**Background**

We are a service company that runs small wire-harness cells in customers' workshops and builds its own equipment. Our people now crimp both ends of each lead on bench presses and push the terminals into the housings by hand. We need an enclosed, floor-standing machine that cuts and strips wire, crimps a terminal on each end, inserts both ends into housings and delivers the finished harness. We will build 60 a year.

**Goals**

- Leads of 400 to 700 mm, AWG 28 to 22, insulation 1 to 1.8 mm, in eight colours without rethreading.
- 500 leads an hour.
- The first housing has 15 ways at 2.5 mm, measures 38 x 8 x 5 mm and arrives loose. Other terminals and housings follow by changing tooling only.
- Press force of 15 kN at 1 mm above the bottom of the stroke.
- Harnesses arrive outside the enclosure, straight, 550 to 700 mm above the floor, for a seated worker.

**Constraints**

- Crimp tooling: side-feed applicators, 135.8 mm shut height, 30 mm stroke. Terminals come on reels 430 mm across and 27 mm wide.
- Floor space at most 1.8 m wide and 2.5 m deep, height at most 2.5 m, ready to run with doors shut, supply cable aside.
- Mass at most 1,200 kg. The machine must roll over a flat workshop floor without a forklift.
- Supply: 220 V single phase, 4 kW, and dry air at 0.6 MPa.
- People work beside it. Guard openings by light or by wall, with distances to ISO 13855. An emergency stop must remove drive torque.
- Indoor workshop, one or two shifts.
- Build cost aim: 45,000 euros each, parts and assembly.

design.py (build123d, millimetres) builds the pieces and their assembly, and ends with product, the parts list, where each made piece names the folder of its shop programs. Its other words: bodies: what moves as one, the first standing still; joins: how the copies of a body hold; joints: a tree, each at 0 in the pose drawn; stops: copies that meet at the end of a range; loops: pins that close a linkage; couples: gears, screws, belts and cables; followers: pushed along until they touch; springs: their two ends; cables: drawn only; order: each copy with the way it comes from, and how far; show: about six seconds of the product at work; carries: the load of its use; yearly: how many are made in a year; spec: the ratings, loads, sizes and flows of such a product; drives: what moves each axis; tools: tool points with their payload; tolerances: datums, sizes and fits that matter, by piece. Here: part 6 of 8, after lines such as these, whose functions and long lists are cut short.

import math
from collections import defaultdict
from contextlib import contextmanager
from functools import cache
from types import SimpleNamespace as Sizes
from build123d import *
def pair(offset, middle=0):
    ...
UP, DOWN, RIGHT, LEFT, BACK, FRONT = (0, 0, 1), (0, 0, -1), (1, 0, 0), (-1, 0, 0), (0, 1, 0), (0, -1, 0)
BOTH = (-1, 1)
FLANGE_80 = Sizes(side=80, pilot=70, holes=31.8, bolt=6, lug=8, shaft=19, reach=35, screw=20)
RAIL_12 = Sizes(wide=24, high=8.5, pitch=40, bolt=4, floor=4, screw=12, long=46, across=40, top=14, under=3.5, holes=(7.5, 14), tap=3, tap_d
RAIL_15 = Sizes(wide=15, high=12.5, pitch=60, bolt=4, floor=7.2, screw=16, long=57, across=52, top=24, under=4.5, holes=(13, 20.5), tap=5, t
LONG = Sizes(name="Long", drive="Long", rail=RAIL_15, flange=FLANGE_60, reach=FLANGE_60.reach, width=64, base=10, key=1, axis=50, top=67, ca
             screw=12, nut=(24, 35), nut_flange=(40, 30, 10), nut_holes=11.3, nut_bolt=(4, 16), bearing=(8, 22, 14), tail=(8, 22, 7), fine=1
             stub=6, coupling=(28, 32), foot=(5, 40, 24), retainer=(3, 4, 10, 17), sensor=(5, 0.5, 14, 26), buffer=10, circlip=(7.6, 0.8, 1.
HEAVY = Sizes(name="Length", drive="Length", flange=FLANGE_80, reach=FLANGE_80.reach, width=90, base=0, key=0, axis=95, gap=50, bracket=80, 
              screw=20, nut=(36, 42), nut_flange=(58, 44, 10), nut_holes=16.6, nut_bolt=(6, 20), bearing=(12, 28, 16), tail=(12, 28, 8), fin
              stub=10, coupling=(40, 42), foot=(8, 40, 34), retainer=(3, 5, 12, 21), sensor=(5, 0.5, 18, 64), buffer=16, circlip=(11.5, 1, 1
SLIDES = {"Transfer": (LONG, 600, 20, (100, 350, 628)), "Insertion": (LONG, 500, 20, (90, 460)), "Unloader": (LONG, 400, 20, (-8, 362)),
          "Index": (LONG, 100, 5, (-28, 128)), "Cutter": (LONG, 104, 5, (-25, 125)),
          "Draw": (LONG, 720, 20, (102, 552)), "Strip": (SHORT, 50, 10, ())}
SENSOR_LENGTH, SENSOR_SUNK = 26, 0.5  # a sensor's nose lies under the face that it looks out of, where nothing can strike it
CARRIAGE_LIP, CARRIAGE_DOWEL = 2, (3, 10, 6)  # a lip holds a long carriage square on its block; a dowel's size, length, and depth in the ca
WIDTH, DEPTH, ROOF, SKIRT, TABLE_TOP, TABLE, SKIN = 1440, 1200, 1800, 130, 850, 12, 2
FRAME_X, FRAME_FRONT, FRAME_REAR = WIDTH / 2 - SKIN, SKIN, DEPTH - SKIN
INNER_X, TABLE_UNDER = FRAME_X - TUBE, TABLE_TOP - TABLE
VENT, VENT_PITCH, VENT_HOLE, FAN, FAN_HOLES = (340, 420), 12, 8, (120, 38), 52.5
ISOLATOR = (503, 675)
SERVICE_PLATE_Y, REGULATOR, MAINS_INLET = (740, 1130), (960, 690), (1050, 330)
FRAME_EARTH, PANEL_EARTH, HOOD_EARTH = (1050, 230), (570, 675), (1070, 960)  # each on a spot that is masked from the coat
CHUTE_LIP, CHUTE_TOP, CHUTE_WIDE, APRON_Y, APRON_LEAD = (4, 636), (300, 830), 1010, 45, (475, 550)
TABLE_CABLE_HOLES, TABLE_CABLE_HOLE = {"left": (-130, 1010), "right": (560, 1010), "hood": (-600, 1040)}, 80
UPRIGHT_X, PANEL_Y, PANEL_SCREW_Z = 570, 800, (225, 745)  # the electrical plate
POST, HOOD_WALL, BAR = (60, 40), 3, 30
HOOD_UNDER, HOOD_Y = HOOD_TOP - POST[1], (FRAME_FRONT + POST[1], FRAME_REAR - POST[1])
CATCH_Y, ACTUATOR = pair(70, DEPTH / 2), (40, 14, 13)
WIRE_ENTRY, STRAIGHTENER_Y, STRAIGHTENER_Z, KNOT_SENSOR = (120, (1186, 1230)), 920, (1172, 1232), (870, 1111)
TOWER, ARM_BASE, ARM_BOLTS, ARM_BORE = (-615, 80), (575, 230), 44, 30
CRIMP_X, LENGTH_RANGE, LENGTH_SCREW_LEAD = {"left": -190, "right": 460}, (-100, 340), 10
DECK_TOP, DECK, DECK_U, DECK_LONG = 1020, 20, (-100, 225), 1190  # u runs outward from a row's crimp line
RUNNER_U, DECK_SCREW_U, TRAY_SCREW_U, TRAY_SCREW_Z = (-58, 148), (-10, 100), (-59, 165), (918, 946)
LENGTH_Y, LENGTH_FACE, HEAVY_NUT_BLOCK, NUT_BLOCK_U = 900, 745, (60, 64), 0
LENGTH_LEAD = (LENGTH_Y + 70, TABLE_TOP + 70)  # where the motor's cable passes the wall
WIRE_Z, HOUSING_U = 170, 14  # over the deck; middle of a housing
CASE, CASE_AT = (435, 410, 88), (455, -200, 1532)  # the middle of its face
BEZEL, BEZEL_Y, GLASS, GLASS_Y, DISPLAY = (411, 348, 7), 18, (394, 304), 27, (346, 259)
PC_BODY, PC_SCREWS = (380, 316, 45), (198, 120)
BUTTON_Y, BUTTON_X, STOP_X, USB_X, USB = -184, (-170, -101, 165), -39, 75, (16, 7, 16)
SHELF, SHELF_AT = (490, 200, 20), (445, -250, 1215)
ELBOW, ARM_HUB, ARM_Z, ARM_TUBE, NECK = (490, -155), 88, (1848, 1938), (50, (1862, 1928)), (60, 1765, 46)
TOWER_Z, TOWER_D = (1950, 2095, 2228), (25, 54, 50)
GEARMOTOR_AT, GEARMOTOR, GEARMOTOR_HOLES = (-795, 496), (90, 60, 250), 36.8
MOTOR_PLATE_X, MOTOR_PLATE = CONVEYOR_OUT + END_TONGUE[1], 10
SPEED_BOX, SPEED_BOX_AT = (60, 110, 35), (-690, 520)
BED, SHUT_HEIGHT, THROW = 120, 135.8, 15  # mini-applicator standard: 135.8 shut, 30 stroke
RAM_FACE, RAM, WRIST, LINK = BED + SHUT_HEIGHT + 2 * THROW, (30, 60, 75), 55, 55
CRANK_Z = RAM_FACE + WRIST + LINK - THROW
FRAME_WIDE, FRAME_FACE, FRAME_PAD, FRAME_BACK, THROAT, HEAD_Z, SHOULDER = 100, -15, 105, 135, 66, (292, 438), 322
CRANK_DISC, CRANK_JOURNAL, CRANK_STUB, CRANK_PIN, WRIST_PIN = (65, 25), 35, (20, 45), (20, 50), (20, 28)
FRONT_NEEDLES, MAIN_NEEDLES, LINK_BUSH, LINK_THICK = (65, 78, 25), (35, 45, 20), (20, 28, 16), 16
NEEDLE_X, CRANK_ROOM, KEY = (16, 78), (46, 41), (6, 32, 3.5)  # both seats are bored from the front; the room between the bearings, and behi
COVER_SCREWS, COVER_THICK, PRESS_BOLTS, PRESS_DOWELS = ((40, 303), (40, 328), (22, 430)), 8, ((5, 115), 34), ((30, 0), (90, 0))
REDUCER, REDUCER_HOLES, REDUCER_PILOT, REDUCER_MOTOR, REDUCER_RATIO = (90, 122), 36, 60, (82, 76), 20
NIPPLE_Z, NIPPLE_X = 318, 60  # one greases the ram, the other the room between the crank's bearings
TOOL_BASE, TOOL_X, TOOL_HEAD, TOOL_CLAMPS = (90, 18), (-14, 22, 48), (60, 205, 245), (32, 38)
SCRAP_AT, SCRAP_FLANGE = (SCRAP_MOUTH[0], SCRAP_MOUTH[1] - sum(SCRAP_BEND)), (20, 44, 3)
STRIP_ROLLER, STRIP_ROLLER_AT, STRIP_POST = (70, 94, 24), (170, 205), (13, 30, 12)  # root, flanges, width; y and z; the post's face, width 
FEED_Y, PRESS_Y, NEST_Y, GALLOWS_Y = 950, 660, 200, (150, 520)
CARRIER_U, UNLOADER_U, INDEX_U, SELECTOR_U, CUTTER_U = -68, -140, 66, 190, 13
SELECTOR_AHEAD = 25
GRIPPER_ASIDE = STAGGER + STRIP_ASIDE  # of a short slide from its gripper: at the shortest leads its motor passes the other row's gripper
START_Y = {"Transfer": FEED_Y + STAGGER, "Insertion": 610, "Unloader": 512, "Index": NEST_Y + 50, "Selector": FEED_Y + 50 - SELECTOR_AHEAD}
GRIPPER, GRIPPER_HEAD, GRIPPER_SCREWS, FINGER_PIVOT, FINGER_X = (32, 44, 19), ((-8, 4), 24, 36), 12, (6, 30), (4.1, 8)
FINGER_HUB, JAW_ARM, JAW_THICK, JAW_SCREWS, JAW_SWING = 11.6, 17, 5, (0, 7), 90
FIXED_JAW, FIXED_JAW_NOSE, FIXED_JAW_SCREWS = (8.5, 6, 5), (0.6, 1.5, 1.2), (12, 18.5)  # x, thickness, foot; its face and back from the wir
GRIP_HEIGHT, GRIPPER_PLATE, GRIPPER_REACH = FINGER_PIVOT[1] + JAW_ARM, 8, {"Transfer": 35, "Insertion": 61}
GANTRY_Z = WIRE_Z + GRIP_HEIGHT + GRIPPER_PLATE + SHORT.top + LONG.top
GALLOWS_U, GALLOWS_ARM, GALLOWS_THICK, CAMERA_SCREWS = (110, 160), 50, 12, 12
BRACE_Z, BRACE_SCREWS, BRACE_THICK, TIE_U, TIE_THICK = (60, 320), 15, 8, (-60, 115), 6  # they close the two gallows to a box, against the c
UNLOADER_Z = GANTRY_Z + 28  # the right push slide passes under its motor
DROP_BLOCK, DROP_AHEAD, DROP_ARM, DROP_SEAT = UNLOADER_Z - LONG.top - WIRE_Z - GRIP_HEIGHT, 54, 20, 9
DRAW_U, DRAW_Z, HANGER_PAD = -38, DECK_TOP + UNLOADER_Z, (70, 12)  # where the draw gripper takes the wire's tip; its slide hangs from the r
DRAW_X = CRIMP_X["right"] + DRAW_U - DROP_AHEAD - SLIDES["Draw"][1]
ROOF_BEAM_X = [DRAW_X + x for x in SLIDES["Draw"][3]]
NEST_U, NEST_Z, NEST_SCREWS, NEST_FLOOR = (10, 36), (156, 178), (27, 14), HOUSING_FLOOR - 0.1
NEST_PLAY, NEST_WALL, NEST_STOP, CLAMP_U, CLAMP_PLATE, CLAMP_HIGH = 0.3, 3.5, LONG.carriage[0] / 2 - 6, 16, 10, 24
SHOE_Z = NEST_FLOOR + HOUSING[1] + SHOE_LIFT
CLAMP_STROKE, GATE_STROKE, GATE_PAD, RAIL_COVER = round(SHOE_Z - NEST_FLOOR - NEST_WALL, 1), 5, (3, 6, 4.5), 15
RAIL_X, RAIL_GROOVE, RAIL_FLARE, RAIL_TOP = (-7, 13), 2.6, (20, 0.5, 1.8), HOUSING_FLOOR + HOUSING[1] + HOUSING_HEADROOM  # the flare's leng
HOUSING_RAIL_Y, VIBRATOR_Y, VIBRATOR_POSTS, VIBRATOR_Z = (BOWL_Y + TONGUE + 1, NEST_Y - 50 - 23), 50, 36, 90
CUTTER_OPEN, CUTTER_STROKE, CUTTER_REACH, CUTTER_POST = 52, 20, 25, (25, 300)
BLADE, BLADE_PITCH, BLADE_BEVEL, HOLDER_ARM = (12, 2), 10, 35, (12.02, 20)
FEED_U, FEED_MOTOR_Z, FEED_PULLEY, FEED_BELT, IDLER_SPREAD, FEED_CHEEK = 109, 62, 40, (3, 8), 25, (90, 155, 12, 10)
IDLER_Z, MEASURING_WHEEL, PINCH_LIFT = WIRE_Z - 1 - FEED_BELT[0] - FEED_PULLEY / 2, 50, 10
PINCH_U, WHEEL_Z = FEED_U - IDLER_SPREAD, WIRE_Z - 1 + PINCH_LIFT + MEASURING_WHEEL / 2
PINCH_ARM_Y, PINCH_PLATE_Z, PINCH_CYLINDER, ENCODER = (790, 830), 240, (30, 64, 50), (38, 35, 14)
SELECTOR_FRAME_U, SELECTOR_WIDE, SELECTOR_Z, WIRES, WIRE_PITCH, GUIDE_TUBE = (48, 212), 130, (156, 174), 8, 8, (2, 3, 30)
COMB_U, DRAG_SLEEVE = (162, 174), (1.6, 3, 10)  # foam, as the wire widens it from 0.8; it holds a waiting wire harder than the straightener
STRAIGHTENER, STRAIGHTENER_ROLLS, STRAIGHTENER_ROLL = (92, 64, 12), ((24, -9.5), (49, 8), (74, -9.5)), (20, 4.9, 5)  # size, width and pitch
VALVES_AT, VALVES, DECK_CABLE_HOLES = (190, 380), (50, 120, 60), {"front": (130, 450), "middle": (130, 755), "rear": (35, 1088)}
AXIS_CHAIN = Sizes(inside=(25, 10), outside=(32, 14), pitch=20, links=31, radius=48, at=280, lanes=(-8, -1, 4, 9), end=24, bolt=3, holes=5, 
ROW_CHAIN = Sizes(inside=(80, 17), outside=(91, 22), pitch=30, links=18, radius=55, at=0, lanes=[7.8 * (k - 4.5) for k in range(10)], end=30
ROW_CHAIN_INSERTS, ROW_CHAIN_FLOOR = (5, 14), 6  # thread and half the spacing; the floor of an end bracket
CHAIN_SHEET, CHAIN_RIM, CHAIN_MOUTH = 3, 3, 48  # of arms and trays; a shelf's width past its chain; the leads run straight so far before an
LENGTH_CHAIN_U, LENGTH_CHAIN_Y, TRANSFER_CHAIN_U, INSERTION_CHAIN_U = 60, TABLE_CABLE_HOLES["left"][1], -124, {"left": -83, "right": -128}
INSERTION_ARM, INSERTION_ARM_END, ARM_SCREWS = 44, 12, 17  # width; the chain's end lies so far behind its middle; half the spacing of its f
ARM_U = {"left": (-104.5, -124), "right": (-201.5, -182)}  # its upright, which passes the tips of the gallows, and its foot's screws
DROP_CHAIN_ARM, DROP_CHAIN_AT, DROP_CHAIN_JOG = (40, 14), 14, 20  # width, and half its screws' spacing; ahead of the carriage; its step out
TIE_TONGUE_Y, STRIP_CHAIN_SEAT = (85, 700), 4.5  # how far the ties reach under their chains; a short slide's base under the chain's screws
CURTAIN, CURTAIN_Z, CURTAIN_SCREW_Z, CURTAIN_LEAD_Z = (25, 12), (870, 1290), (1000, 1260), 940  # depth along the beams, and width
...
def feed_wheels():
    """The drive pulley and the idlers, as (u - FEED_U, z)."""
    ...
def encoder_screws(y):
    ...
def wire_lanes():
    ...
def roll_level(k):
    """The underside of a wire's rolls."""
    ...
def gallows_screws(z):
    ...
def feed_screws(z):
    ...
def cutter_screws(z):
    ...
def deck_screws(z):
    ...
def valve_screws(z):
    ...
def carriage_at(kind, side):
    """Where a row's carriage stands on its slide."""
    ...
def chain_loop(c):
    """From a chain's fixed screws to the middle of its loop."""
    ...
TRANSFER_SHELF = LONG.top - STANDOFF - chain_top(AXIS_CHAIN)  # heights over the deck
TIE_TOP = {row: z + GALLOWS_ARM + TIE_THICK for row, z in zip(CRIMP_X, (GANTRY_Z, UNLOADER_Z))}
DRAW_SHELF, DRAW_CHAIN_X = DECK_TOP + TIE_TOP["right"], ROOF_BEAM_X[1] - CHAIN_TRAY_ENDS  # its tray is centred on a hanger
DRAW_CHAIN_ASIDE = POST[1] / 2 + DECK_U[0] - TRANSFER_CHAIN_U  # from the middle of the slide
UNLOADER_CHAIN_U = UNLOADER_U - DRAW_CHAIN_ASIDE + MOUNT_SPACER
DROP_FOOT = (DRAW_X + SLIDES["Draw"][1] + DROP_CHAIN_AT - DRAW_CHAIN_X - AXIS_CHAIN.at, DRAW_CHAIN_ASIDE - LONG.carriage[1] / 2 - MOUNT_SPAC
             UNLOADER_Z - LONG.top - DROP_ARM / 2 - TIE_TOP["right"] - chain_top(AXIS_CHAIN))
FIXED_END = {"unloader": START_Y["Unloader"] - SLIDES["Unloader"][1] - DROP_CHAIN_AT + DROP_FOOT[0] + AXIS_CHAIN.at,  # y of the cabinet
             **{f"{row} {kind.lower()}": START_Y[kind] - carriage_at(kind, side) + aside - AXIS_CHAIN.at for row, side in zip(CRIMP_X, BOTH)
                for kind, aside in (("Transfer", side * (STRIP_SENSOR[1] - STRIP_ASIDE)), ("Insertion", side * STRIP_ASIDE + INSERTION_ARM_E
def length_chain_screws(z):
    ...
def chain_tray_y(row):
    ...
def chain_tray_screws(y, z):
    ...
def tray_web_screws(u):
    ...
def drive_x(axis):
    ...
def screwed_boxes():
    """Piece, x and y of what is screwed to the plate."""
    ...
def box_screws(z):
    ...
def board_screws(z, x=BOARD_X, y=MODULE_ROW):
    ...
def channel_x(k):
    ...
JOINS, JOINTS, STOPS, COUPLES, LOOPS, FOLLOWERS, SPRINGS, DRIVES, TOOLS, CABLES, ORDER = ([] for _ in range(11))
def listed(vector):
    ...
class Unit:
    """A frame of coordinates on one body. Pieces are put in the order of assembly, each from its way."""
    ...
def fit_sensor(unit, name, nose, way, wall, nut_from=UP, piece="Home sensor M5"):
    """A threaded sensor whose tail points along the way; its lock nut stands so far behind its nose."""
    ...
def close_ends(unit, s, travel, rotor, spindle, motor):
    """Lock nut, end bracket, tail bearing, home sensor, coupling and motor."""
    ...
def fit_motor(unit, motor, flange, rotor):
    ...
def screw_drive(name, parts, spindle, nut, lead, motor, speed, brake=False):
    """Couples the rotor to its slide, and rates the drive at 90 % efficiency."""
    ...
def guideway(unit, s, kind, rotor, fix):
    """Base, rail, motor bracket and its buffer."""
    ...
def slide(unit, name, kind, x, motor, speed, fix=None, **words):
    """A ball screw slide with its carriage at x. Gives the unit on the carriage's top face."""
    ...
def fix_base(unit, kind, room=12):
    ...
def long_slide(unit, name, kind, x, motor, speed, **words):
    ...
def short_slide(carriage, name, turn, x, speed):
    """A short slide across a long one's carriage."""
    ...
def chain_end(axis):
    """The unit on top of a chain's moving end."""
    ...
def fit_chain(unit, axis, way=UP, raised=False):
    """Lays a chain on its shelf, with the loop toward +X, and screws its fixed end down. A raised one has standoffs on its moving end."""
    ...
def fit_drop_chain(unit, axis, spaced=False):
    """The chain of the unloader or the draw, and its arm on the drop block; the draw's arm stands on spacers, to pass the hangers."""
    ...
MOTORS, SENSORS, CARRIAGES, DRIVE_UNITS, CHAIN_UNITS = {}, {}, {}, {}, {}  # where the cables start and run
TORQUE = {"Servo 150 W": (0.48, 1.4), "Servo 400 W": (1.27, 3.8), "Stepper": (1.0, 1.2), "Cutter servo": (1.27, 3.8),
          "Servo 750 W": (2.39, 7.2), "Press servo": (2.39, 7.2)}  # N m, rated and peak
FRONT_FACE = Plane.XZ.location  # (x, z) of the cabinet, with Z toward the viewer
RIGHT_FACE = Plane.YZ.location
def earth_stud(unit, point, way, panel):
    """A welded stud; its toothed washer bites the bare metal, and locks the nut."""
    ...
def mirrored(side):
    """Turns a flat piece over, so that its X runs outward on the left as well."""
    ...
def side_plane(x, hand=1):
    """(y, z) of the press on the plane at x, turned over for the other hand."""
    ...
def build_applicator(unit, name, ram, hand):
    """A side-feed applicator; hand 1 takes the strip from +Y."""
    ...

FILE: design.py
def build_strip_way(row):
    """The roller that leads the terminal strip in, and the tube that takes its carrier away."""
    (y, z), (face, _, thick) = STRIP_ROLLER_AT, STRIP_POST
    hub = row.outward(0, PRESS_Y + y).at(RIGHT_FACE)
    roller = hub.joint(f"{row.name} strip roller", "hinge", (0, z, 0), UP)
    with hub.group(f"{row.name} strip post", BACK):
        hub.put("Strip post", Pos(0, 0, face))
        roller.put("Strip roller", Pos(0, z, 0), DOWN)
        hub.several("Roller pivot", [(0, z, face)], DOWN)
    row.screws(5, 30, strip_post_screws(-DECK), DOWN)
    foot = row.at(SCRAP_AT[0], PRESS_Y + SCRAP_AT[1])
    with foot.group(f"{row.name} scrap tube", travel=100):
        foot.put("Scrap flange", way=DOWN, travel=80, weld=foot.put("Scrap tube"))
    foot.screws(4, 12, scrap_screws(SCRAP_FLANGE[2]), UP)


def build_press(unit, name, hand):
    """A servo press. The crank turns half a turn down and back; its end angle sets the crimp height."""
    pin_z, wrist_z, rotor = CRANK_Z + THROW, RAM_FACE + WRIST, f"{name} rotor"
    crank = unit.joint(name, "hinge", (40, 0, CRANK_Z), RIGHT)
    link = crank.joint(f"{name} link", "hinge", (0, 0, pin_z), RIGHT)
    ram = unit.joint(f"{name} ram", "slide", (0, 0, wrist_z), DOWN, (0, 2 * THROW))
    motor = unit.at(Pos(FRAME_PAD + REDUCER_MOTOR[0], 0, CRANK_Z - REDUCER_MOTOR[1]) * Rot(0, 0, 90 - 90 * hand))
    motor.joint(rotor, "hinge", (0, 0, 0), UP)
    with unit.group(name, [(0, 0, 14), (20, 0, 0), (0, 0, 300)]):
        frame = unit.put("Press frame")
        unit.put("Main needle bearing", facing((NEEDLE_X[1], 0, CRANK_Z), RIGHT), LEFT, 140, press=frame)
        unit.put("Front needle bearing", facing((NEEDLE_X[0], 0, CRANK_Z), RIGHT), LEFT, 80, press=frame)
        unit.several("Grease nipple", [(NIPPLE_X, 0, HEAD_Z[1])], UP)
        with crank.group(f"{name} crank", LEFT, 200):
            shaft = crank.put("Crank", Pos(0, 0, CRANK_Z))
            crank.several("Crank pin", [(RAM[0] / 2 + 20.5, 0, pin_z)], LEFT, press=shaft)
            crank.put("Crank key", Pos(FRAME_PAD + 4 + KEY[1] / 2, 0, CRANK_Z + CRANK_STUB[0] / 2 - KEY[2]), press=shaft)
        at = Pos(FRAME_PAD, 0, CRANK_Z)
        gears = [unit.copy("Reducer case", at), crank.copy("Reducer output", at), unit.on(rotor).copy("Reducer input", at * Pos(REDUCER_MOTOR[0], 0, 0))]
        unit.step(gears, RIGHT)
        unit.screws(6, 20, reducer_screws(FRAME_PAD + 10), RIGHT)
        crank.several("Cap screw M8x20", [(FRAME_PAD + CRANK_STUB[1] + 7, 0, CRANK_Z)], RIGHT, 100)
        parts = fit_motor(motor, "Press servo", FLANGE_80, rotor)
        JOINS.append([gears[2], parts[1], "clamp"])
        with ram.group(f"{name} ram and link", LEFT):
            rod = link.put("Link", side_plane(0) * Pos(0, pin_z, 0))
            link.several("Link bush", grid(-LINK_THICK / 2, 0, (pin_z, wrist_z)), RIGHT, press=rod)
            head = ram.put("Ram", Pos(0, 0, RAM_FACE), DOWN)
            ram.several("Wrist pin", [(WRIST_PIN[1] / 2, 0, wrist_z)], LEFT, press=head)
        unit.put("Press cover", side_plane(FRAME_FACE - COVER_THICK), LEFT)
        unit.screws(6, 20, cover_screws_at(FRAME_FACE - COVER_THICK), LEFT)
        unit.several("Grease nipple", [(FRAME_FACE - COVER_THICK, 0, NIPPLE_Z)], LEFT)
        with unit.group(f"{name} applicator", LEFT):
            build_applicator(unit, name, ram, hand)
        for x, y, z in tool_clamps(BED + TOOL_BASE[1]):
            unit.put("Cap screw M8x40", Pos(x, y, z), [(0, 0, 45), (0, 0.8 * y, 0), (250, 0, 0)])
        unit.several("Dowel 8x24", [(*p, 12) for p in PRESS_DOWELS], DOWN, press=frame)
    unit.screws(10, 35, press_bolts(-DECK), DOWN)
    LOOPS.append({"between": [link.body, ram.body], "at": unit.point((0, 0, wrist_z)), "axis": unit.way(RIGHT)})
    COUPLES.append({"follows": rotor, "drive": name, "ratio": REDUCER_RATIO, "between": gears[:0:-1], "unit": True})
    rated, peak = (round(0.94 * REDUCER_RATIO * torque) for torque in TORQUE["Press servo"])
    DRIVES.append({"joint": name, "by": parts, "rated": rated, "peak": peak, "speed": 900, "brake": True})


REDUCER_NAME = "right-angle planetary reducer 90, 20:1, clamp input, hollow output"


def build_gripper(unit, name, inserts=False):
    """The wire runs along X. The jaws swing open flat, so that the gripper passes a wire sideways. One that inserts has a fixed jaw on its
    front side, where the leads in the housing lie, so that only its rear jaw swings."""
    (y, z), front = FINGER_PIVOT, -round(unit.way(BACK)[1])
    jaws = [unit.joint(f"{name} {word}", "hinge", (0, side * y, z), (side, 0, 0), (0, JAW_SWING)).at(Pos(0, side * y, z) * Rot(-side * JAW_SWING, 0, 0))
            for side, word in zip(BOTH, ("jaw", "second jaw"))]
    parts = [unit.copy("Gripper case"), *(jaw.copy("Gripper finger") for jaw in jaws)]
    unit.step(parts)
    unit.screws(3, 25, grid(pair(GRIPPER_SCREWS), 0, GRIPPER[2] - 4), UP)
    tips = []
    for side, jaw, piece in zip(BOTH, jaws, ("Tongue jaw", "V jaw")):
        if inserts and side == front:
            unit.put("Fixed jaw", side_plane(FIXED_JAW[0] + FIXED_JAW[1] * (side < 0), side), RIGHT, 20)
            unit.screws(3, 10, fixed_jaw_screws(GRIPPER[2] + FIXED_JAW[2], side), UP)
        else:
            tips.append(jaw.put("Insertion jaw" if inserts else piece, side_plane(FINGER_X[1] + JAW_THICK * (side < 0), side), RIGHT, 20))
            jaw.screws(3, 8, finger_screws(FINGER_X[1] + JAW_THICK), RIGHT, "Button")
    COUPLES.append({"follows": jaws[1].body, "drive": jaws[0].body, "ratio": 1, "between": parts[:0:-1], "unit": True})
    DRIVES.append({"joint": jaws[0].body, "by": parts[:2], "rated": 1.1, "peak": 1.3, "speed": 900, "brake": False})  # two pistons on a 5.5 mm pinion, 0.5 and 0.6 MPa
    TOOLS.append({"on": tips[0], "at": unit.point((FINGER_X[1] + JAW_THICK / 2, 0, GRIP_HEIGHT)), "payload_kg": 0.1})
    GRIPPERS[name] = unit


def carry_gripper(carriage, name, kind):
    carriage.put(f"{kind} gripper plate")
    carriage.screws(3, 35, block_holes(RAIL_12, GRIPPER_PLATE), UP)
    build_gripper(carriage.at(Pos(GRIPPER_REACH[kind], GRIPPER_ASIDE, GRIPPER_PLATE)), name, kind == "Insertion")


class Row:
    """Places on a row, by u, y and the height over the deck."""

    def __init__(self, unit, name):
        self.name, self.side = name, 1 if name == "right" else -1
        self.unit = unit.at(Pos(CRIMP_X[name], 0, DECK_TOP))

    def points(self, points):
        return [(self.side * u, y, z) for u, y, z in points]

    def at(self, u=0, y=0, z=0):
        return self.unit.at(Pos(self.side * u, y, z))

    def outward(self, u=0, y=0, z=0):
        return self.at(u, y, z).at(Rot(0, 0, 90 - 90 * self.side))

    def forward(self, kind, u, z=0):
        """The place of a long slide, which has its motor at the rear; above the deck it hangs."""
        return self.at(u, START_Y[kind], z).at(Rot(0, 0, -90) * Rot(180 * (z > 0), 0, 0))

    def screws(self, size, length, points, way):
        return self.unit.screws(size, length, self.points(points), way)

    def leads(self, *points):
        return self.unit.leads(*self.points(points))

    def aboard(self, axis, *points, way=None):
        """Leads that ride on the carriage of a long slide, with y from its middle; with a way, the last ends a loop."""
        unit = self.at(0, CARRIAGES[axis].point((0, 0, 0))[1]).on(axis)
        *corners, last = self.points(points)
        return [*unit.leads(*corners), unit.lead(last, way)]


def build_cutter(row):
    """Two carriages on one rail; the screw's right and left hand threads close them on the wire."""
    s, travel, lead, _ = SLIDES["Cutter"]
    row.at(CUTTER_U, cutter_back()).put("Cutter post")
    unit = row.at(CUTTER_U, cutter_back(), WIRE_Z + CUTTER_OPEN).at(Plane((0, 0, 0), x_dir=DOWN, z_dir=FRONT).location)
    rotor = "cutter rotor"
    upper = unit.joint("cutter", "slide", (0, 0, s.axis), RIGHT, (0, CUTTER_STROKE))
    lower = unit.joint("lower blades", "slide", (travel, 0, s.axis), LEFT, (0, CUTTER_STROKE)).at(Pos(travel, 0, 0) * Rot(0, 0, 180))
    inner, buffer = guideway(unit, s, "Cutter", rotor, lambda: fix_base(unit, "Cutter"))
    runners = [half.put(f"{s.name} rail block", Pos(0, 0, s.base), [(off, 0, 0), (0, 0, 100)]) for half, off in ((upper, travel + 72), (lower, -72))]
    with unit.group("cutter spindle", [(45, 0, 0), (0, 0, 100)]):
        spindle, nuts = unit.on(rotor).copy("Cutter ball screw", Pos(0, 0, s.axis), press=inner), []
        unit.step([spindle])
        for half in (upper, lower):
            turned_nut = half.at(Rot(0, 0, 180))
            turned_nut.put(f"{s.name} carriage", way=RIGHT)
            nuts.append(turned_nut.put("Cutter ball nut", Pos(s.carriage[0] / 2, 0, s.axis), RIGHT))
            turned_nut.screws(*s.nut_bolt, nut_holes(s, s.carriage[0] / 2 + s.nut_flange[2], s.axis), RIGHT)
    end, parts = close_ends(unit, s, travel, rotor, spindle, "Cutter servo")
    STOPS.append({"joint": "cutter", "at": 0, "between": [runners[0], buffer]})
    for half in (upper, lower):
        top = half.at(Pos(0, 0, s.top))
        with top.group(f"{half.body} holder"):
            holder = top.put("Blade holder")
            top.several("Dowel 3x10", carriage_dowels(CARRIAGE_DOWEL[1] - CARRIAGE_DOWEL[2]), DOWN, press=holder)
        top.screws(5, 50, block_holes(RAIL_15, 8), UP)
        y = HOLDER_ARM[0]
        for piece, thick in [("Strip blade", 2), ("Blade spacer", 8), ("Cut blade", 2), ("Blade spacer", 8), ("Strip blade", 2)]:
            y -= thick
            top.put(piece, facing((0, y, CUTTER_REACH), BACK), UP)
        top.several("Dowel 3x30", blade_dowels(y + 30), FRONT, press=holder)
        top.screws(4, 30, [(0, y, CUTTER_REACH)], FRONT)
    screw_drive("cutter", parts, spindle, nuts[0], lead, "Cutter servo", 200, brake=True)
    COUPLES.append({"follows": "lower blades", "drive": rotor, "ratio": -lead / 360, "between": [nuts[1], spindle], "unit": True})


def build_feed(row):
    """A servo belt under the chosen wire, and a measuring wheel that a cylinder lowers on it, over the inner idler."""
    _, _, behind, thick = FEED_CHEEK
    belt_plane = row.at(FEED_U, FEED_Y).at(FRONT_FACE)
    drive = belt_plane.joint("wire feed", "hinge", (0, FEED_MOTOR_Z, 0), UP)
    with belt_plane.group("Feed", BACK):
        belt_plane.put("Feed cheek", Pos(0, 0, -behind - thick))
        parts = fit_motor(belt_plane.at(Pos(0, FEED_MOTOR_Z, -behind - thick)), "Servo 750 W", FLANGE_80, drive.body)
        pulley, idlers = drive.put("Feed pulley", Pos(0, FEED_MOTOR_Z, 0), clamp=parts[1]), []
        for name, (x, z) in zip(("outer feed idler", "inner feed idler"), feed_wheels()[1:]):
            belt_plane.joint(name, "hinge", (x, z, 0), UP)
            idlers.append((name, belt_plane.moving("Feed idler", "stud", "wheel", name, Pos(x, z, 0))[1]))
            belt_plane.several("Nut M6", [(x, z, -behind - thick)], DOWN, 20)
        belt = belt_plane.put("Feed belt", way="wound")
    COUPLES.extend({"follows": name, "drive": drive.body, "between": [idler, pulley], "belt": belt} for name, idler in idlers)
    DRIVES.append({"joint": drive.body, "by": parts, "rated": 2.39, "peak": 7.2, "speed": 18000, "brake": False})
    line, cylinder = row.at(PINCH_U, FEED_Y), row.at(PINCH_U, FEED_Y + 27, PINCH_PLATE_Z)
    pinch = cylinder.joint("pinch", "slide", (0, 0, 0), DOWN, (0, PINCH_LIFT))
    hub = line.on(pinch.body).at(FRONT_FACE * Pos(0, WHEEL_Z, 0))
    wheel = hub.joint("measuring wheel", "hinge", (0, 0, 0), UP)
    reverse = Pos(SLIDES["Index"][1], 0, 0) * Rot(0, 0, 180)  # the motor lies to the front, clear of the hood's post
    carriage = long_slide(row.forward("Selector", SELECTOR_U).at(reverse), "wire selector", "Index", 50, "Servo 400 W", 250)
    carriage.put("Selector post", Rot(0, 0, 180))
    carriage.screws(5, 50, block_holes(RAIL_15, 8), UP)
    frame = row.at(0, FEED_Y).on(carriage.body)
    with frame.group("Selector frame"):
        comb = frame.put("Selector frame")
        frame.several("Guide tube", grid(SELECTOR_FRAME_U[0] + 10, wire_lanes(), WIRE_Z), LEFT, glue=comb)
        frame.several("Drag sleeve", grid(COMB_U[1] - DRAG_SLEEVE[2], wire_lanes(), WIRE_Z), RIGHT, glue=comb)
    frame.screws(5, 16, grid(SELECTOR_U - 1, pair(NEST_SCREWS[1], -SELECTOR_AHEAD), SELECTOR_Z[0] + 6), UP)
    with line.group("Pinch"):
        row.at(PINCH_U - PINCH_CYLINDER[0] / 2 - GALLOWS_THICK).put("Pinch arm", RIGHT_FACE)
        air = cylinder.moving("Pinch cylinder", "case", "plate", pinch.body, way=RIGHT)
        cylinder.screws(5, 40, grid(PINCH_CYLINDER[0] / 2, pair(22), 40), RIGHT)
        line.on(pinch.body).put("Encoder bracket", way=DOWN)
        line.on(pinch.body).screws(4, 10, grid(pair(8), 30, PINCH_PLATE_Z - 3), DOWN, "Button")
        hub.moving("Length encoder", "case", "shaft", wheel.body, Pos(0, 0, -13), DOWN)
        line.on(pinch.body).screws(3, 8, encoder_screws(10), FRONT, "Button")
        wheel.put("Measuring wheel")
        wheel.screws(3, 8, [(6 / 2 + 8, 0, 8)], RIGHT, "Button")
    row.screws(5, 30, feed_screws(-DECK), DOWN)
    DRIVES.append({"joint": pinch.body, "by": air, "rated": 28, "peak": 68, "speed": 200, "brake": False})  # set to 0.25 MPa, which the encoder's shaft bears


def build_draw(shop):
    """A gripper over the feed line takes the wire's tip at the cutter and draws it across, in step with the feed, to wherever the left row stands."""
    unit = shop.at(Pos(DRAW_X, FEED_Y, DRAW_Z) * Rot(180, 0, 0))
    with unit.group("wire draw slide", [(0, 0, 2), (-30, 0, 0), (0, -400, 0)]):
        carriage = slide(unit, "wire draw", "Draw", SLIDES["Draw"][1], "Servo 400 W", 750)  # under the screw's whirling speed
        carriage.put("Drop block")
        carriage.screws(5, 50, block_holes(RAIL_15, DROP_SEAT), UP)
        build_gripper(carriage.at(Pos(DROP_AHEAD, 0, DROP_BLOCK)), "wire draw")
    fix_base(unit, "Draw", room=150)
    tray = shop.at(Pos(ROOF_BEAM_X[1], FEED_Y - POST[1] / 2 - DECK_U[0], DRAW_SHELF - TRANSFER_SHELF) * Rot(0, 0, 90))
    tray.put("Chain tray", way=LEFT)
    tray.screws(4, 10, tray_web_screws(DECK_U[0] - CHAIN_SHEET), LEFT, "Button")
    fit_drop_chain(shop.at(Pos(DRAW_CHAIN_X, FEED_Y - DRAW_CHAIN_ASIDE, DRAW_SHELF)), "wire draw", spaced=True)


def build_clamp(row, body):
    """The nest with its sensor, and the shoe that holds the housing while leads are put in and pulled to prove them."""
    name, hand, nest = f"{row.name} housing clamp", row.name.title(), row.at(0, NEST_Y).on(body)
    unit = row.at(0, NEST_Y, NEST_Z[1]).on(body)
    pocket = nest.put(f"{hand} nest")
    fit_sensor(nest, f"{row.name} nest", row.points([nest_sensor()])[0], BACK, LONG.carriage[0] / 2 - nest_sensor()[1])
    axis, = row.points([(CLAMP_U, 0, 0)])
    moving = unit.joint(name, "slide", axis, DOWN, (0, CLAMP_STROKE))
    with unit.group(name):
        unit.put("Clamp plate", Pos(0, 0, CLAMP_PLATE * (row.side < 0)) * mirrored(row.side))
        parts = unit.moving("Clamp cylinder", "case", "rod", name, Pos(axis))
        shoe = moving.put("Clamp shoe", Pos(0, 0, SHOE_Z - NEST_Z[1]) * Rot(0, 0, 90 - 90 * row.side), DOWN, 10)
        moving.several("Dowel 3x16", row.points(shoe_pins(SHOE_Z - NEST_Z[1])), UP, press=shoe)
    unit.screws(5, 40, row.points(nest_screws(CLAMP_PLATE)), UP)
    STOPS.append({"joint": name, "at": CLAMP_STROKE, "between": [shoe, pocket]})
    DRIVES.append({"joint": name, "by": parts, "rated": 13, "peak": 16, "speed": 100, "brake": False})


def build_housing_rail(row):
    """The vibrating rail from bowl to nest, with a pin cylinder as its escapement."""
    rail, name = row.at(HOUSING_U), f"{row.name} housing gate"
    rail.several("Vibrator post", grid(0, pair(VIBRATOR_POSTS, VIBRATOR_Y), 0), UP)
    rail.put("Rail vibrator", Pos(0, VIBRATOR_Y, VIBRATOR_Z))
    rail.screws(5, 16, grid(0, pair(VIBRATOR_POSTS, VIBRATOR_Y), VIBRATOR_Z + 8), UP)
    rail.put("Housing rail" if row.side > 0 else "Left housing rail")
    rail.screws(3, 10, housing_rail_screws(NEST_Z[0] + 4), UP, room=20)
    rail.put("Rail cover", Pos(0, 0, RAIL_TOP + RAIL_COVER / 2) * mirrored(row.side))
    rail.screws(3, 25, row.points(rail_cover_screws(RAIL_TOP + RAIL_COVER)), UP)
    axis, = row.points([(*gate_place(), RAIL_TOP + RAIL_COVER - CLAMP_PLATE)])
    moving = rail.joint(name, "slide", axis, DOWN, (0, GATE_STROKE))
    with rail.group(name, travel=60):
        parts = rail.moving("Clamp cylinder", "case", "rod", name, Pos(axis))
        moving.put("Gate pad", Pos(axis) * Pos(0, 0, -0.4 - GATE_PAD[2]), DOWN, 10)
    DRIVES.append({"joint": name, "by": parts, "rated": 13, "peak": 16, "speed": 100, "brake": False})


def build_transfer_chain(row):
    """It lies in a tray beside the deck, and its moving end hangs under the strip slide's base."""
    tray, axis = row.outward(0, chain_tray_y(row.name)), f"{row.name} transfer"
    tray.put("Chain tray", way=DOWN)
    tray.screws(4, 12, chain_tray_screws(0, -DECK - CHAIN_SHEET), DOWN)
    end = fit_chain(row.at(TRANSFER_CHAIN_U, FIXED_END[axis], TRANSFER_SHELF).at(Rot(0, 0, 90)), axis, (0, row.side, 0), raised=True)
    end.screws(AXIS_CHAIN.bolt, 10, grid(0, pair(AXIS_CHAIN.holes), STRIP_CHAIN_SEAT), UP, room=12)


def build_gantry_top(row):
    """The tie, and the chains that lie on it."""
    name, side, top, axis = row.name, row.side, TIE_TOP[row.name], f"{row.name} insertion"
    row.unit.put("Long gantry tie" if side > 0 else "Gantry tie", Pos(0, 0, top - TIE_THICK * (side > 0)) * mirrored(side))
    row.screws(6, 20, grid(TIE_U, GALLOWS_Y, top), UP)
    if side > 0:
        fit_drop_chain(row.at(UNLOADER_CHAIN_U, FIXED_END["unloader"], top).at(Rot(0, 0, -90)), "unloader")
    end = fit_chain(row.at(INSERTION_CHAIN_U[name], FIXED_END[axis], top).at(Rot(0, 0, 90)), axis, raised=side > 0)
    arm = row.outward(0, FIXED_END[axis] + AXIS_CHAIN.at - INSERTION_ARM_END).on(axis)
    arm.put("Long insertion arm" if side > 0 else "Insertion arm", way=[(0, 0, 2), (-110, 0, 0)])
    arm.screws(4, 10, grid(ARM_U[name][1], pair(ARM_SCREWS), GANTRY_Z - LONG.top + CHAIN_SHEET), UP, "Button")
    end.screws(AXIS_CHAIN.bolt, 8, grid(0, pair(AXIS_CHAIN.holes), CHAIN_SHEET), UP, "Button")


def build_shield(row):
    """The left shield carries two emitters, which face the receivers on the left post and on the right shield wherever the row stands."""
    unit = row.at(0, 0, -DECK_TOP)
    with unit.group(f"{row.name} shield", FRONT):
        unit.put("Shield", Pos(0, -SHIELD / 2, 0) * FRONT_FACE * mirrored(row.side))
        for u in CURTAIN_U[:1 + (row.side < 0)]:
            unit.put("Light curtain", Pos(row.side * u, CURTAIN[1] / 2, 0) * Rot(0, 0, 180 * (row.side * u < 0)), BACK)
            unit.screws(5, 16, row.points(grid(u, -SHIELD, CURTAIN_SCREW_Z)), FRONT, "Button")
    unit.screws(5, 16, row.points(grid(TRAY_SCREW_U, -SHIELD, SHIELD_SCREW_Z)), FRONT, "Button")

def build_row(row):
    name, side = row.name, row.side
    with row.unit.group(f"{name} row", travel=400):
        row.unit.put(f"{name.title()} deck", Pos(0, 0, -DECK * (side > 0)) * mirrored(side))
        carriage = long_slide(row.forward("Transfer", CARRIER_U), f"{name} transfer", "Transfer", carriage_at("Transfer", side), "Servo 400 W", 1000)
        carriage = short_slide(carriage, f"{name} strip", 90 * side, 20, 500)
        build_transfer_chain(row)
        carry_gripper(carriage, f"{name} transfer", "Transfer")
        carriage = long_slide(row.forward("Index", INDEX_U), f"{name} index", "Index", 50, "Stepper", 100).at(Rot(0, 0, 90 - 90 * side))
        carriage.put("Nest post")
        carriage.screws(5, 50, block_holes(RAIL_15, 8), UP)
        build_clamp(row, carriage.body)
        build_housing_rail(row)
        row.at(*VALVES_AT).put("Valve island")
        row.screws(4, 16, valve_screws(8), UP)
        if side > 0:
            build_feed(row)
            with row.unit.group("Cutter", BACK, 250):
                build_cutter(row)
            row.screws(8, 40, cutter_screws(-DECK), DOWN)
        build_strip_way(row)
        build_press(row.outward(0, PRESS_Y), f"{name} press", side)
        with row.unit.group(f"{name} gantry"):
            for y in GALLOWS_Y:
                row.outward(0, y).put("Long gallows" if side > 0 else "Gallows", FRONT_FACE)
            row.at(GALLOWS_U[1] + BRACE_THICK * (side < 0)).put("Gantry brace", RIGHT_FACE, (side, 0, 0))
            row.screws(6, 20, brace_screws(GALLOWS_U[1] + BRACE_THICK), (side, 0, 0))
            if side > 0:
                carriage = long_slide(row.forward("Unloader", UNLOADER_U, UNLOADER_Z), "unloader", "Unloader", 400, "Servo 400 W", 800, after={"right insertion": -130})
                carriage.put("Drop block")
                carriage.screws(5, 50, block_holes(RAIL_15, DROP_SEAT), UP)
                build_gripper(carriage.at(Pos(DROP_AHEAD, 0, DROP_BLOCK) * Rot(0, 0, -90)), "unloader")
            carriage = long_slide(row.forward("Insertion", CARRIER_U, GANTRY_Z), f"{name} insertion", "Insertion", carriage_at("Insertion", side), "Servo 400 W", 1000)
            carry_gripper(short_slide(carriage, f"{name} push", -90 * side, 0, 100), f"{name} insertion", "Insertion")
            camera = row.at(0, GALLOWS_Y[1] + GALLOWS_THICK / 2, GANTRY_Z + GALLOWS_ARM / 2)
            camera.put("Camera", way=BACK)
            camera.screws(4, 16, grid(0, -GALLOWS_THICK, pair(CAMERA_SCREWS)), FRONT)
        row.screws(6, 35, gallows_screws(-DECK), DOWN)
        pin = FRAME_FACE - SENSOR_SUNK, 0, CRANK_Z + THROW  # where the crank pin stands with the ram up
        fit_sensor(row.outward(0, PRESS_Y), f"{name} press", pin, LEFT, COVER_THICK - SENSOR_SUNK, piece="Crank sensor")
        build_gantry_top(row)
    row.screws(6, 35, deck_screws(0), UP)
    if side < 0:
        row.screws(8, 40, [(NUT_BLOCK_U + x, LENGTH_Y + y, 0) for x, y, _ in nut_block_screws(0)], UP)
        row.screws(ROW_CHAIN_INSERTS[0], 45, length_chain_screws(0), UP)


def build_wire_entry(shop):
    """The straightener and the knot sensor, outside the right wall."""
    unit, (low, high), thick = shop.at(Pos(WIDTH / 2, STRAIGHTENER_Y, 0)), STRAIGHTENER_Z, STRAIGHTENER[2]
    with unit.group("Straightener", RIGHT):
        plate = unit.put("Straightener plate", Pos(0, 0, low))
        pins = unit.several("Roll pin", [(*p, low + 1) for p in STRAIGHTENER_ROLLS], UP, press=plate)
        for k, (x, y) in enumerate(STRAIGHTENER_ROLLS, 1):
            unit.put("Roll spacer", Pos(x, y, low + thick), travel=80)
            for wire in range(WIRES):
                roll = unit.joint(f"straightener roll {k} of wire {wire + 1}", "hinge", (x, y, roll_level(wire) + STRAIGHTENER_ROLL[1] / 2), UP)
                roll.put("Straightener roll", Pos(x, y, roll_level(wire)), travel=80)
            unit.put("Roll spacer", Pos(x, y, roll_level(WIRES)), travel=80)
        unit.put("Straightener plate", Pos(0, 0, high), press=pins)
    shop.screws(5, 12, straightener_screws(FRAME_X)[::2], LEFT, "Button")
    shop.screws(5, 40, straightener_screws(FRAME_X - BAR)[1::2], LEFT)
    shop.put("Knot sensor", Pos(WIDTH / 2, *KNOT_SENSOR) * RIGHT_FACE, RIGHT)
    shop.screws(4, 10, grid(FRAME_X, pair(12, KNOT_SENSOR[0]), KNOT_SENSOR[1]), LEFT, "Button")


GRIPPERS = {}
GRIPPER_NAME, CYLINDER_NAME = "180 degree angular gripper cylinder, two 16 mm pistons with rack and pinion, 1.1 N m", "guided air cylinder 12 x 10"
CLAMP_NAME = "pin cylinder 6 x 5, M10 x 1, spring return"
IDLER_NAME, ENCODER_NAME = "belt idler 40 mm on sealed bearings, M6 stud", "incremental encoder 38 mm, 24 V, 2000 lines"


PANEL = Plane((0, PANEL_Y + PLATE[1], 0), x_dir=LEFT, z_dir=BACK).location


def build_electrics(shop):
    panel = shop.at(PANEL)
    with panel.group("Electrical plate", travel=500):
        plate = panel.put("Electrical plate")
        for piece, x, y in screwed_boxes():
            panel.put(piece, Pos(x, y, 0))
        panel.screws(4, 12, box_screws(3), UP)
        rail = panel.put("DIN rail", Pos(0, MODULE_ROW, 0))
        panel.screws(4, 6, grid(DIN_SCREW_X, MODULE_ROW, DIN_RAIL[3]), UP, "Button")
        for piece, x in MODULES.values():
            if (piece, x, MODULE_ROW) not in screwed_boxes():
                panel.put(piece, Pos(x, MODULE_ROW, 0), snap=rail)
        panel.several("Standoff", board_screws(0), UP)
        panel.put("Output board", Pos(BOARD_X, MODULE_ROW, STANDOFF))
        panel.screws(3, 8, board_screws(STANDOFF + BOARD[2]), UP, "Button")
        earth_stud(panel, (*EARTH_STUD, 0), UP, plate)
    panel.screws(6, 20, grid(pair(UPRIGHT_X), PANEL_SCREW_Z, 0), UP)
    shop.put("Mains plug", Pos(*PLUG_AT, 31))


# ======== Cables and hoses ========

MOTOR_LEAD, SIGNAL, SENSOR_LEAD = (7, "#e07820 rubber"), (5, "grey rubber"), (3, "black rubber")
MAINS, DRIVE_LEAD, FEEDER_LEAD, LOW_VOLTAGE, EARTH = (9, "black rubber"), (6, "black rubber"), (5, "black rubber"), (4, "#26304a rubber"), (4, "green and yellow rubber")
AIR, AIR_MAIN, USB_LEAD = (4, "#2a7fd0 plastic"), (8, "#2a7fd0 plastic"), (4, "black rubber")
TAKEN = defaultdict(int)


def turn_of(place):
    """Counts the cables at a place, so that each gets its own lane or terminal."""
    TAKEN[place] += 1
    return TAKEN[place] - 1


def in_lane(loom, leads, spread=4.2):
    k = turn_of(loom)
    a, b, _ = polar(spread * math.sqrt(k), 137.5 * k)
    return [[body, listed(Vector(point) + Vector(a, b, (a + b) / 2)), *way] for body, point, *way in leads]


def chain_of(axis):
    return ROW_CHAIN if axis == "lead length" else AXIS_CHAIN


def next_lane(axis):
    return chain_of(axis).lanes[turn_of((axis, "chain"))]


def in_chain(axis, lane):
    """Through an energy chain from its moving end to its fixed one, with a corner before each."""
    c, fixed = chain_of(axis), CHAIN_UNITS[axis]
    mouth, low, high = -c.end / 2, c.outside[1] / 2, c.outside[1] / 2 + 2 * c.radius
    loop = [(polar(c.radius, angle), polar(1, angle - 90)) for angle in range(90, -91, -45)]
    return [*fixed.on(axis).leads((c.at + mouth - CHAIN_MOUTH, lane, high)), fixed.on(axis).lead((c.at + mouth, lane, high), RIGHT),
            *(fixed.lead((chain_loop(c) + x, lane, low + c.radius + z), (along, 0, up)) for (x, z, _), (along, up, _) in loop),
            fixed.lead((mouth, lane, low), LEFT), *fixed.leads((mouth - CHAIN_MOUTH, lane, low))]


def up_drop_arm(axis, x):
    """A gripper's hose, from beside its port up the arm and through the chain."""
    lane, (along, across, down) = next_lane(axis), DROP_FOOT
    y = across - DROP_CHAIN_JOG - CHAIN_SHEET - AIR[0] / 2 - 0.5
    corners = (along + x + lane, y, down - 55), (along + lane, y, down + 50), (lane, y, -50), (lane - AXIS_CHAIN.end / 2 - CHAIN_MOUTH, y, -35)
    return chain_end(axis).leads(*corners) + in_chain(axis, lane)


def cable(kind, *runs):
    """Runs straight from corner to corner, and rounds each with four diameters."""
    (d, finish), leads, through = kind, [lead for run in runs for lead in run], []
    for k, (body, point, *way) in enumerate(leads):
        if way:
            through.append([body, point, *way])
            continue
        for sign in BOTH:
            if 0 <= k + sign < len(leads):
                leg = Vector(leads[k + sign][1]) - Vector(point)
                back = min(4 * d, 0.45 * leg.length) * (0 < k < len(leads) - 1)
                through.append([body, listed(Vector(point) + leg.normalized() * back), listed(leg.normalized() * sign)])
    CABLES.append({"d": d, "finish": finish, "through": through})


def socket(name):
    """From the loom that runs along between the two rows, into a drive, a module or the board."""
    panel, k = Unit(PANEL), turn_of(name)
    if name in SERVO_AXES:
        x, y, z = drive_x(name), DRIVE_ROW + (-40, 10, -10, 36)[k], BOXES["Drive 400 W"][2]
    elif name == "board":
        x, y, z = BOARD_X + channel_x(k), MODULE_ROW + BOARD_TERMINALS[1], STANDOFF + BOARD[2]
    else:
        piece, x = MODULES[name]
        x, y, z = x + 5 * (k % 2 * 2 - 1), MODULE_ROW + 10 - 7 * (k // 2), BOXES[piece][2]
    level, deep = LOOM[0] + turn_of("loom") % 8 * 7, LOOM[1] + TAKEN["loom"] // 8 % 5 * 7
    return panel.leads((x, level, deep), (x, y, deep), (x, y, z))


def link(kind, start, end, level):
    """A wire between two modules, in the loom over their row (level 1) or under it."""
    ends, k = [], turn_of(level)
    for name in (start, end):
        piece, x = MODULES[name]
        (wide, high, _), n = BOXES[piece], turn_of((name, level))
        ends.append(grid(x + (n - 2) * wide / 6, (MODULE_ROW + level * high / 2, MODULE_ROW + level * (105 + 9 * (k % 4))), 18 + 9 * (k // 4)))
    cable(kind, Unit(PANEL).leads(*ends[0], *ends[1][::-1]))


def below_table(place):
    return Unit().leads(*grid(*TABLE_CABLE_HOLES[place], (TABLE_TOP + 40, LOOM[0] + 25)))


def wire_cabinet(shop):
    """Mains, the stop circuit and the low-voltage rails."""
    panel, (inlet_y, inlet_z), lane = shop.at(PANEL), MAINS_INLET, INNER_X - 30
    cable((12, "black rubber"), shop.leads((PLUG_AT[0] + 75, PLUG_AT[1], 31), *grid(PLUG_AT[0] + 200, (PLUG_AT[1], 900), 8), (FRAME_X - 100, 900, 8),
                                         *grid(FRAME_X + 14, inlet_y, (80, inlet_z)), (lane - 50, inlet_y, inlet_z),
                                         (lane, 900, 560), (lane, 640, 600), *grid((lane, WIDTH / 2 - 50), ISOLATOR[0], ISOLATOR[1] - 18)))
    cable(MAINS, shop.leads((WIDTH / 2 - 50, ISOLATOR[0] + 18, ISOLATOR[1]), (lane, ISOLATOR[0] + 18, ISOLATOR[1]), (lane, 980, ISOLATOR[1] - 40)), socket("breaker"))
    stud = shop.leads(*grid((INNER_X - 16, lane), *FRAME_EARTH))
    cable(EARTH, shop.leads((lane, inlet_y, inlet_z)), stud[::-1])
    cable(EARTH, stud, shop.leads((lane - 30, 960, FRAME_EARTH[1])), socket("earth"))
    cable(EARTH, panel.leads((EARTH_STUD[0], MODULE_ROW - BOXES["Earth terminal"][1] / 2, 12), (EARTH_STUD[0], EARTH_STUD[1] + 3, 8)))
    cable(EARTH, shop.leads(*grid((FRAME_X - 16, lane - 20), *PANEL_EARTH), (lane - 20, 700, 300)), stud[::-1])
    cable(EARTH, shop.leads(*grid((FRAME_X - 16, INNER_X), *HOOD_EARTH)), in_lane("right table", below_table("right"), 5), stud[::-1])
    breakers = [f"{axis} breaker" for axis in BIG_DRIVES]
    for start, end in (("breaker", "filter"), ("filter", "contactor 1"), ("contactor 1", "contactor 2"), *zip(["contactor 2", "feeder breaker", *breakers], ["feeder breaker", *breakers])):
        link(MAINS, start, end, 1)
    link(FEEDER_LEAD, "filter", "control breaker", 1)
    for start, end in (("control breaker", "24 V"), ("feeder breaker", "48 V")):
        link(FEEDER_LEAD, start, end, -1)
    for start, end in (("24 V", "controller"), ("24 V", "relay"), ("relay", "contactor 1"), ("relay", "contactor 2"), ("relay", "brake relay"), ("brake relay", "jog relay"),
                       ("48 V", "right index"), ("48 V", "left index"), ("controller", "right index"), ("right index", "left index"), ("relay", "controller")):
        link(LOW_VOLTAGE, start, end, -1)
    for breaker, group in zip(breakers, DRIVE_GROUPS):
        for axis in group:
            cable(DRIVE_LEAD, socket(breaker)[::-1], socket(axis))
    xs, z = [drive_x(axis) for axis in SERVO_AXES], BOXES["Drive 400 W"][2]
    for kind, source, y, chain in ((SIGNAL, "controller", 58, xs), (SENSOR_LEAD, "relay", 38, xs[1:]), (FEEDER_LEAD, "control breaker", -58, xs)):  # bus, safe torque off, control supply
        y, step = DRIVE_ROW + y, kind[0] + 1
        cable(kind, socket(source)[::-1], panel.leads((chain[0] - 30, *LOOM), (chain[0] - 30, y + step, LOOM[1]), *grid(chain[0], y + step, (LOOM[1], z))))
        for start, end in zip(chain, chain[1:]):
            cable(kind, [panel.lead((start, y - step, z), UP), panel.lead(((start + end) / 2, y, z + 31), RIGHT), panel.lead((end, y + step, z), DOWN)])
    cable(SENSOR_LEAD, socket("jog relay")[::-1], socket("lead length"))
    for kind, source, x in zip((LOW_VOLTAGE, SIGNAL), ("24 V", "controller"), BOARD_INLETS):
        cable(kind, socket(source)[::-1], panel.leads(*grid(BOARD_X + x, MODULE_ROW - BOARD_TERMINALS[1], (150, STANDOFF + BOARD[2]))))
    for axis in ("cutter", "right press", "left press"):
        cable(LOW_VOLTAGE, socket("board")[::-1], socket("brake relay"))
        cable(LOW_VOLTAGE, socket("brake relay")[::-1], socket(axis))
    cable(LOW_VOLTAGE, socket("board")[::-1], socket("relay"))
    cable(LOW_VOLTAGE, socket("relay")[::-1], regulator_outlet(shop)[::-1])
    cable(LOW_VOLTAGE, socket("24 V")[::-1], shop.leads((lane, 1000, VENT[1]), (lane, VENT[0] + 50, VENT[1] + 50), (FRAME_X - FAN[1], VENT[0] + 50, VENT[1] + 50)))
    x, z = APRON_LEAD
    box_x, (box_y, box_z) = MOTOR_PLATE_X + MOTOR_PLATE + 18, SPEED_BOX_AT
    cable((7, "black rubber"), socket("feeder breaker")[::-1], shop.leads(*grid(lane, (1000, 200), z), *grid(x, (200, box_y + 130), z)),
          shop.leads((box_x, box_y + 70, 410), *grid(box_x, box_y + 12, (410, box_z - SPEED_BOX[1] / 2))))
    cable((7, "black rubber"), shop.leads((box_x, box_y - 12, box_z - SPEED_BOX[1] / 2), (box_x, box_y - 12, 395)),
          shop.leads(*grid(330, GEARMOTOR_AT[0], (395, GEARMOTOR_AT[1] - GEARMOTOR[0] / 2 + 2))))
    cable(MOTOR_LEAD, MOTORS["lead length"], shop.leads((FRAME_X + 85, LENGTH_LEAD[0], TABLE_TOP + HEAVY.axis + 46), *grid((FRAME_X + 85, 640), *LENGTH_LEAD)),
          in_lane("right table", below_table("right"), 5), socket("lead length"))
    cable(SENSOR_LEAD, SENSORS["lead length"], shop.leads((TABLE_CABLE_HOLES["hood"][0], LENGTH_Y + 20, TABLE_TOP + HEAVY.sensor[3])), in_lane("hood table", below_table("hood")), socket("controller"))
    cable(SENSOR_LEAD, SENSORS["length limit"], shop.leads((400, 1025, TABLE_TOP + HEAVY.sensor[3])), in_lane("right table", below_table("right"), 5), socket("lead length"))


def regulator_outlet(shop):
    y, z = REGULATOR[0] + 40, REGULATOR[1] + 6 * (turn_of("regulator") - 1)
    return shop.leads((INNER_X + 24, y, z), (INNER_X + 24, y + 30, z), (INNER_X - 60, y + 30, z))


def wire_hood(shop):
    """From the screen through the arm, and from the tower and the door switches, under the roof to the left rear corner."""
    z, (x, y) = HOOD_UNDER - 25, TABLE_CABLE_HOLES["hood"]
    down = lambda: in_lane("hood table", shop.leads((x, ARM_BASE[1], z), (x, y, z)) + below_table("hood"))
    case, boom, level = shop.on("screen swivel"), shop.on("arm swing"), sum(ARM_TUBE[1]) / 2
    face, back = CASE_AT[1], CASE_AT[1] + CASE[2] - 16
    for kind, (u, v, deep), end in ((LOW_VOLTAGE, (-20, 120, PC_BODY[2]), "24 V"), (SIGNAL, (20, 120, PC_BODY[2]), "controller"), (LOW_VOLTAGE, (STOP_X, BUTTON_Y, 40), "relay"),
                                    *((SENSOR_LEAD, (u, BUTTON_Y, 32), end) for u, end in zip((*BUTTON_X, BUTTON_X[0] + 4), ("controller", "controller", "relay", "jog relay")))):
        start = case.leads(*grid(CASE_AT[0] + u, (face + deep, back), CASE_AT[2] + v), (ELBOW[0], back, CASE_AT[2] + 185))
        arm = case.leads((*ELBOW, CASE_AT[2] + 188)) + boom.leads((*ELBOW, level), (*ARM_BASE, level)) + shop.leads((*ARM_BASE, z))
        cable(kind, start, in_lane("arm", arm, 2.8), down(), socket(end))
    cable((6, "grey rubber"), shop.leads((*TOWER, TOWER_Z[0]), (*TOWER, z)), down(), socket("board"))
    cable(MOTOR_LEAD, MOTORS["wire draw"], in_lane("hood table", shop.leads((x, y - 40, DRAW_Z - 100), (x, y, DRAW_Z - 150)) + below_table("hood")), socket("wire draw"))
    for sx in BOTH:
        for catch_y in CATCH_Y:
            inner = FRAME_X - POST[0] / 2 - 10
            start = shop.leads((sx * inner, catch_y, HOOD_UNDER - 7), (sx * (inner - 45), catch_y, HOOD_UNDER - 7), (sx * (inner - 45), ARM_BASE[1] - 40, z))
            cable(SENSOR_LEAD, start, down(), socket("relay"))
    usb_x, usb_z, keys = CASE_AT[0] + USB_X, CASE_AT[2] + BUTTON_Y, case.at(Pos(SHELF_AT))
    cable(USB_LEAD, keys.leads((75, 40, 12), (90, 65, 14)), case.leads((usb_x + 20, face - 35, usb_z - 40), (usb_x, face - 30, usb_z), (usb_x, face + 8, usb_z)))
    cable(USB_LEAD, case.leads((usb_x, face + USB[2], usb_z), (usb_x, face + 32, usb_z), (usb_x, face + 32, CASE_AT[2] + BEZEL_Y - PC_BODY[1] / 2)))
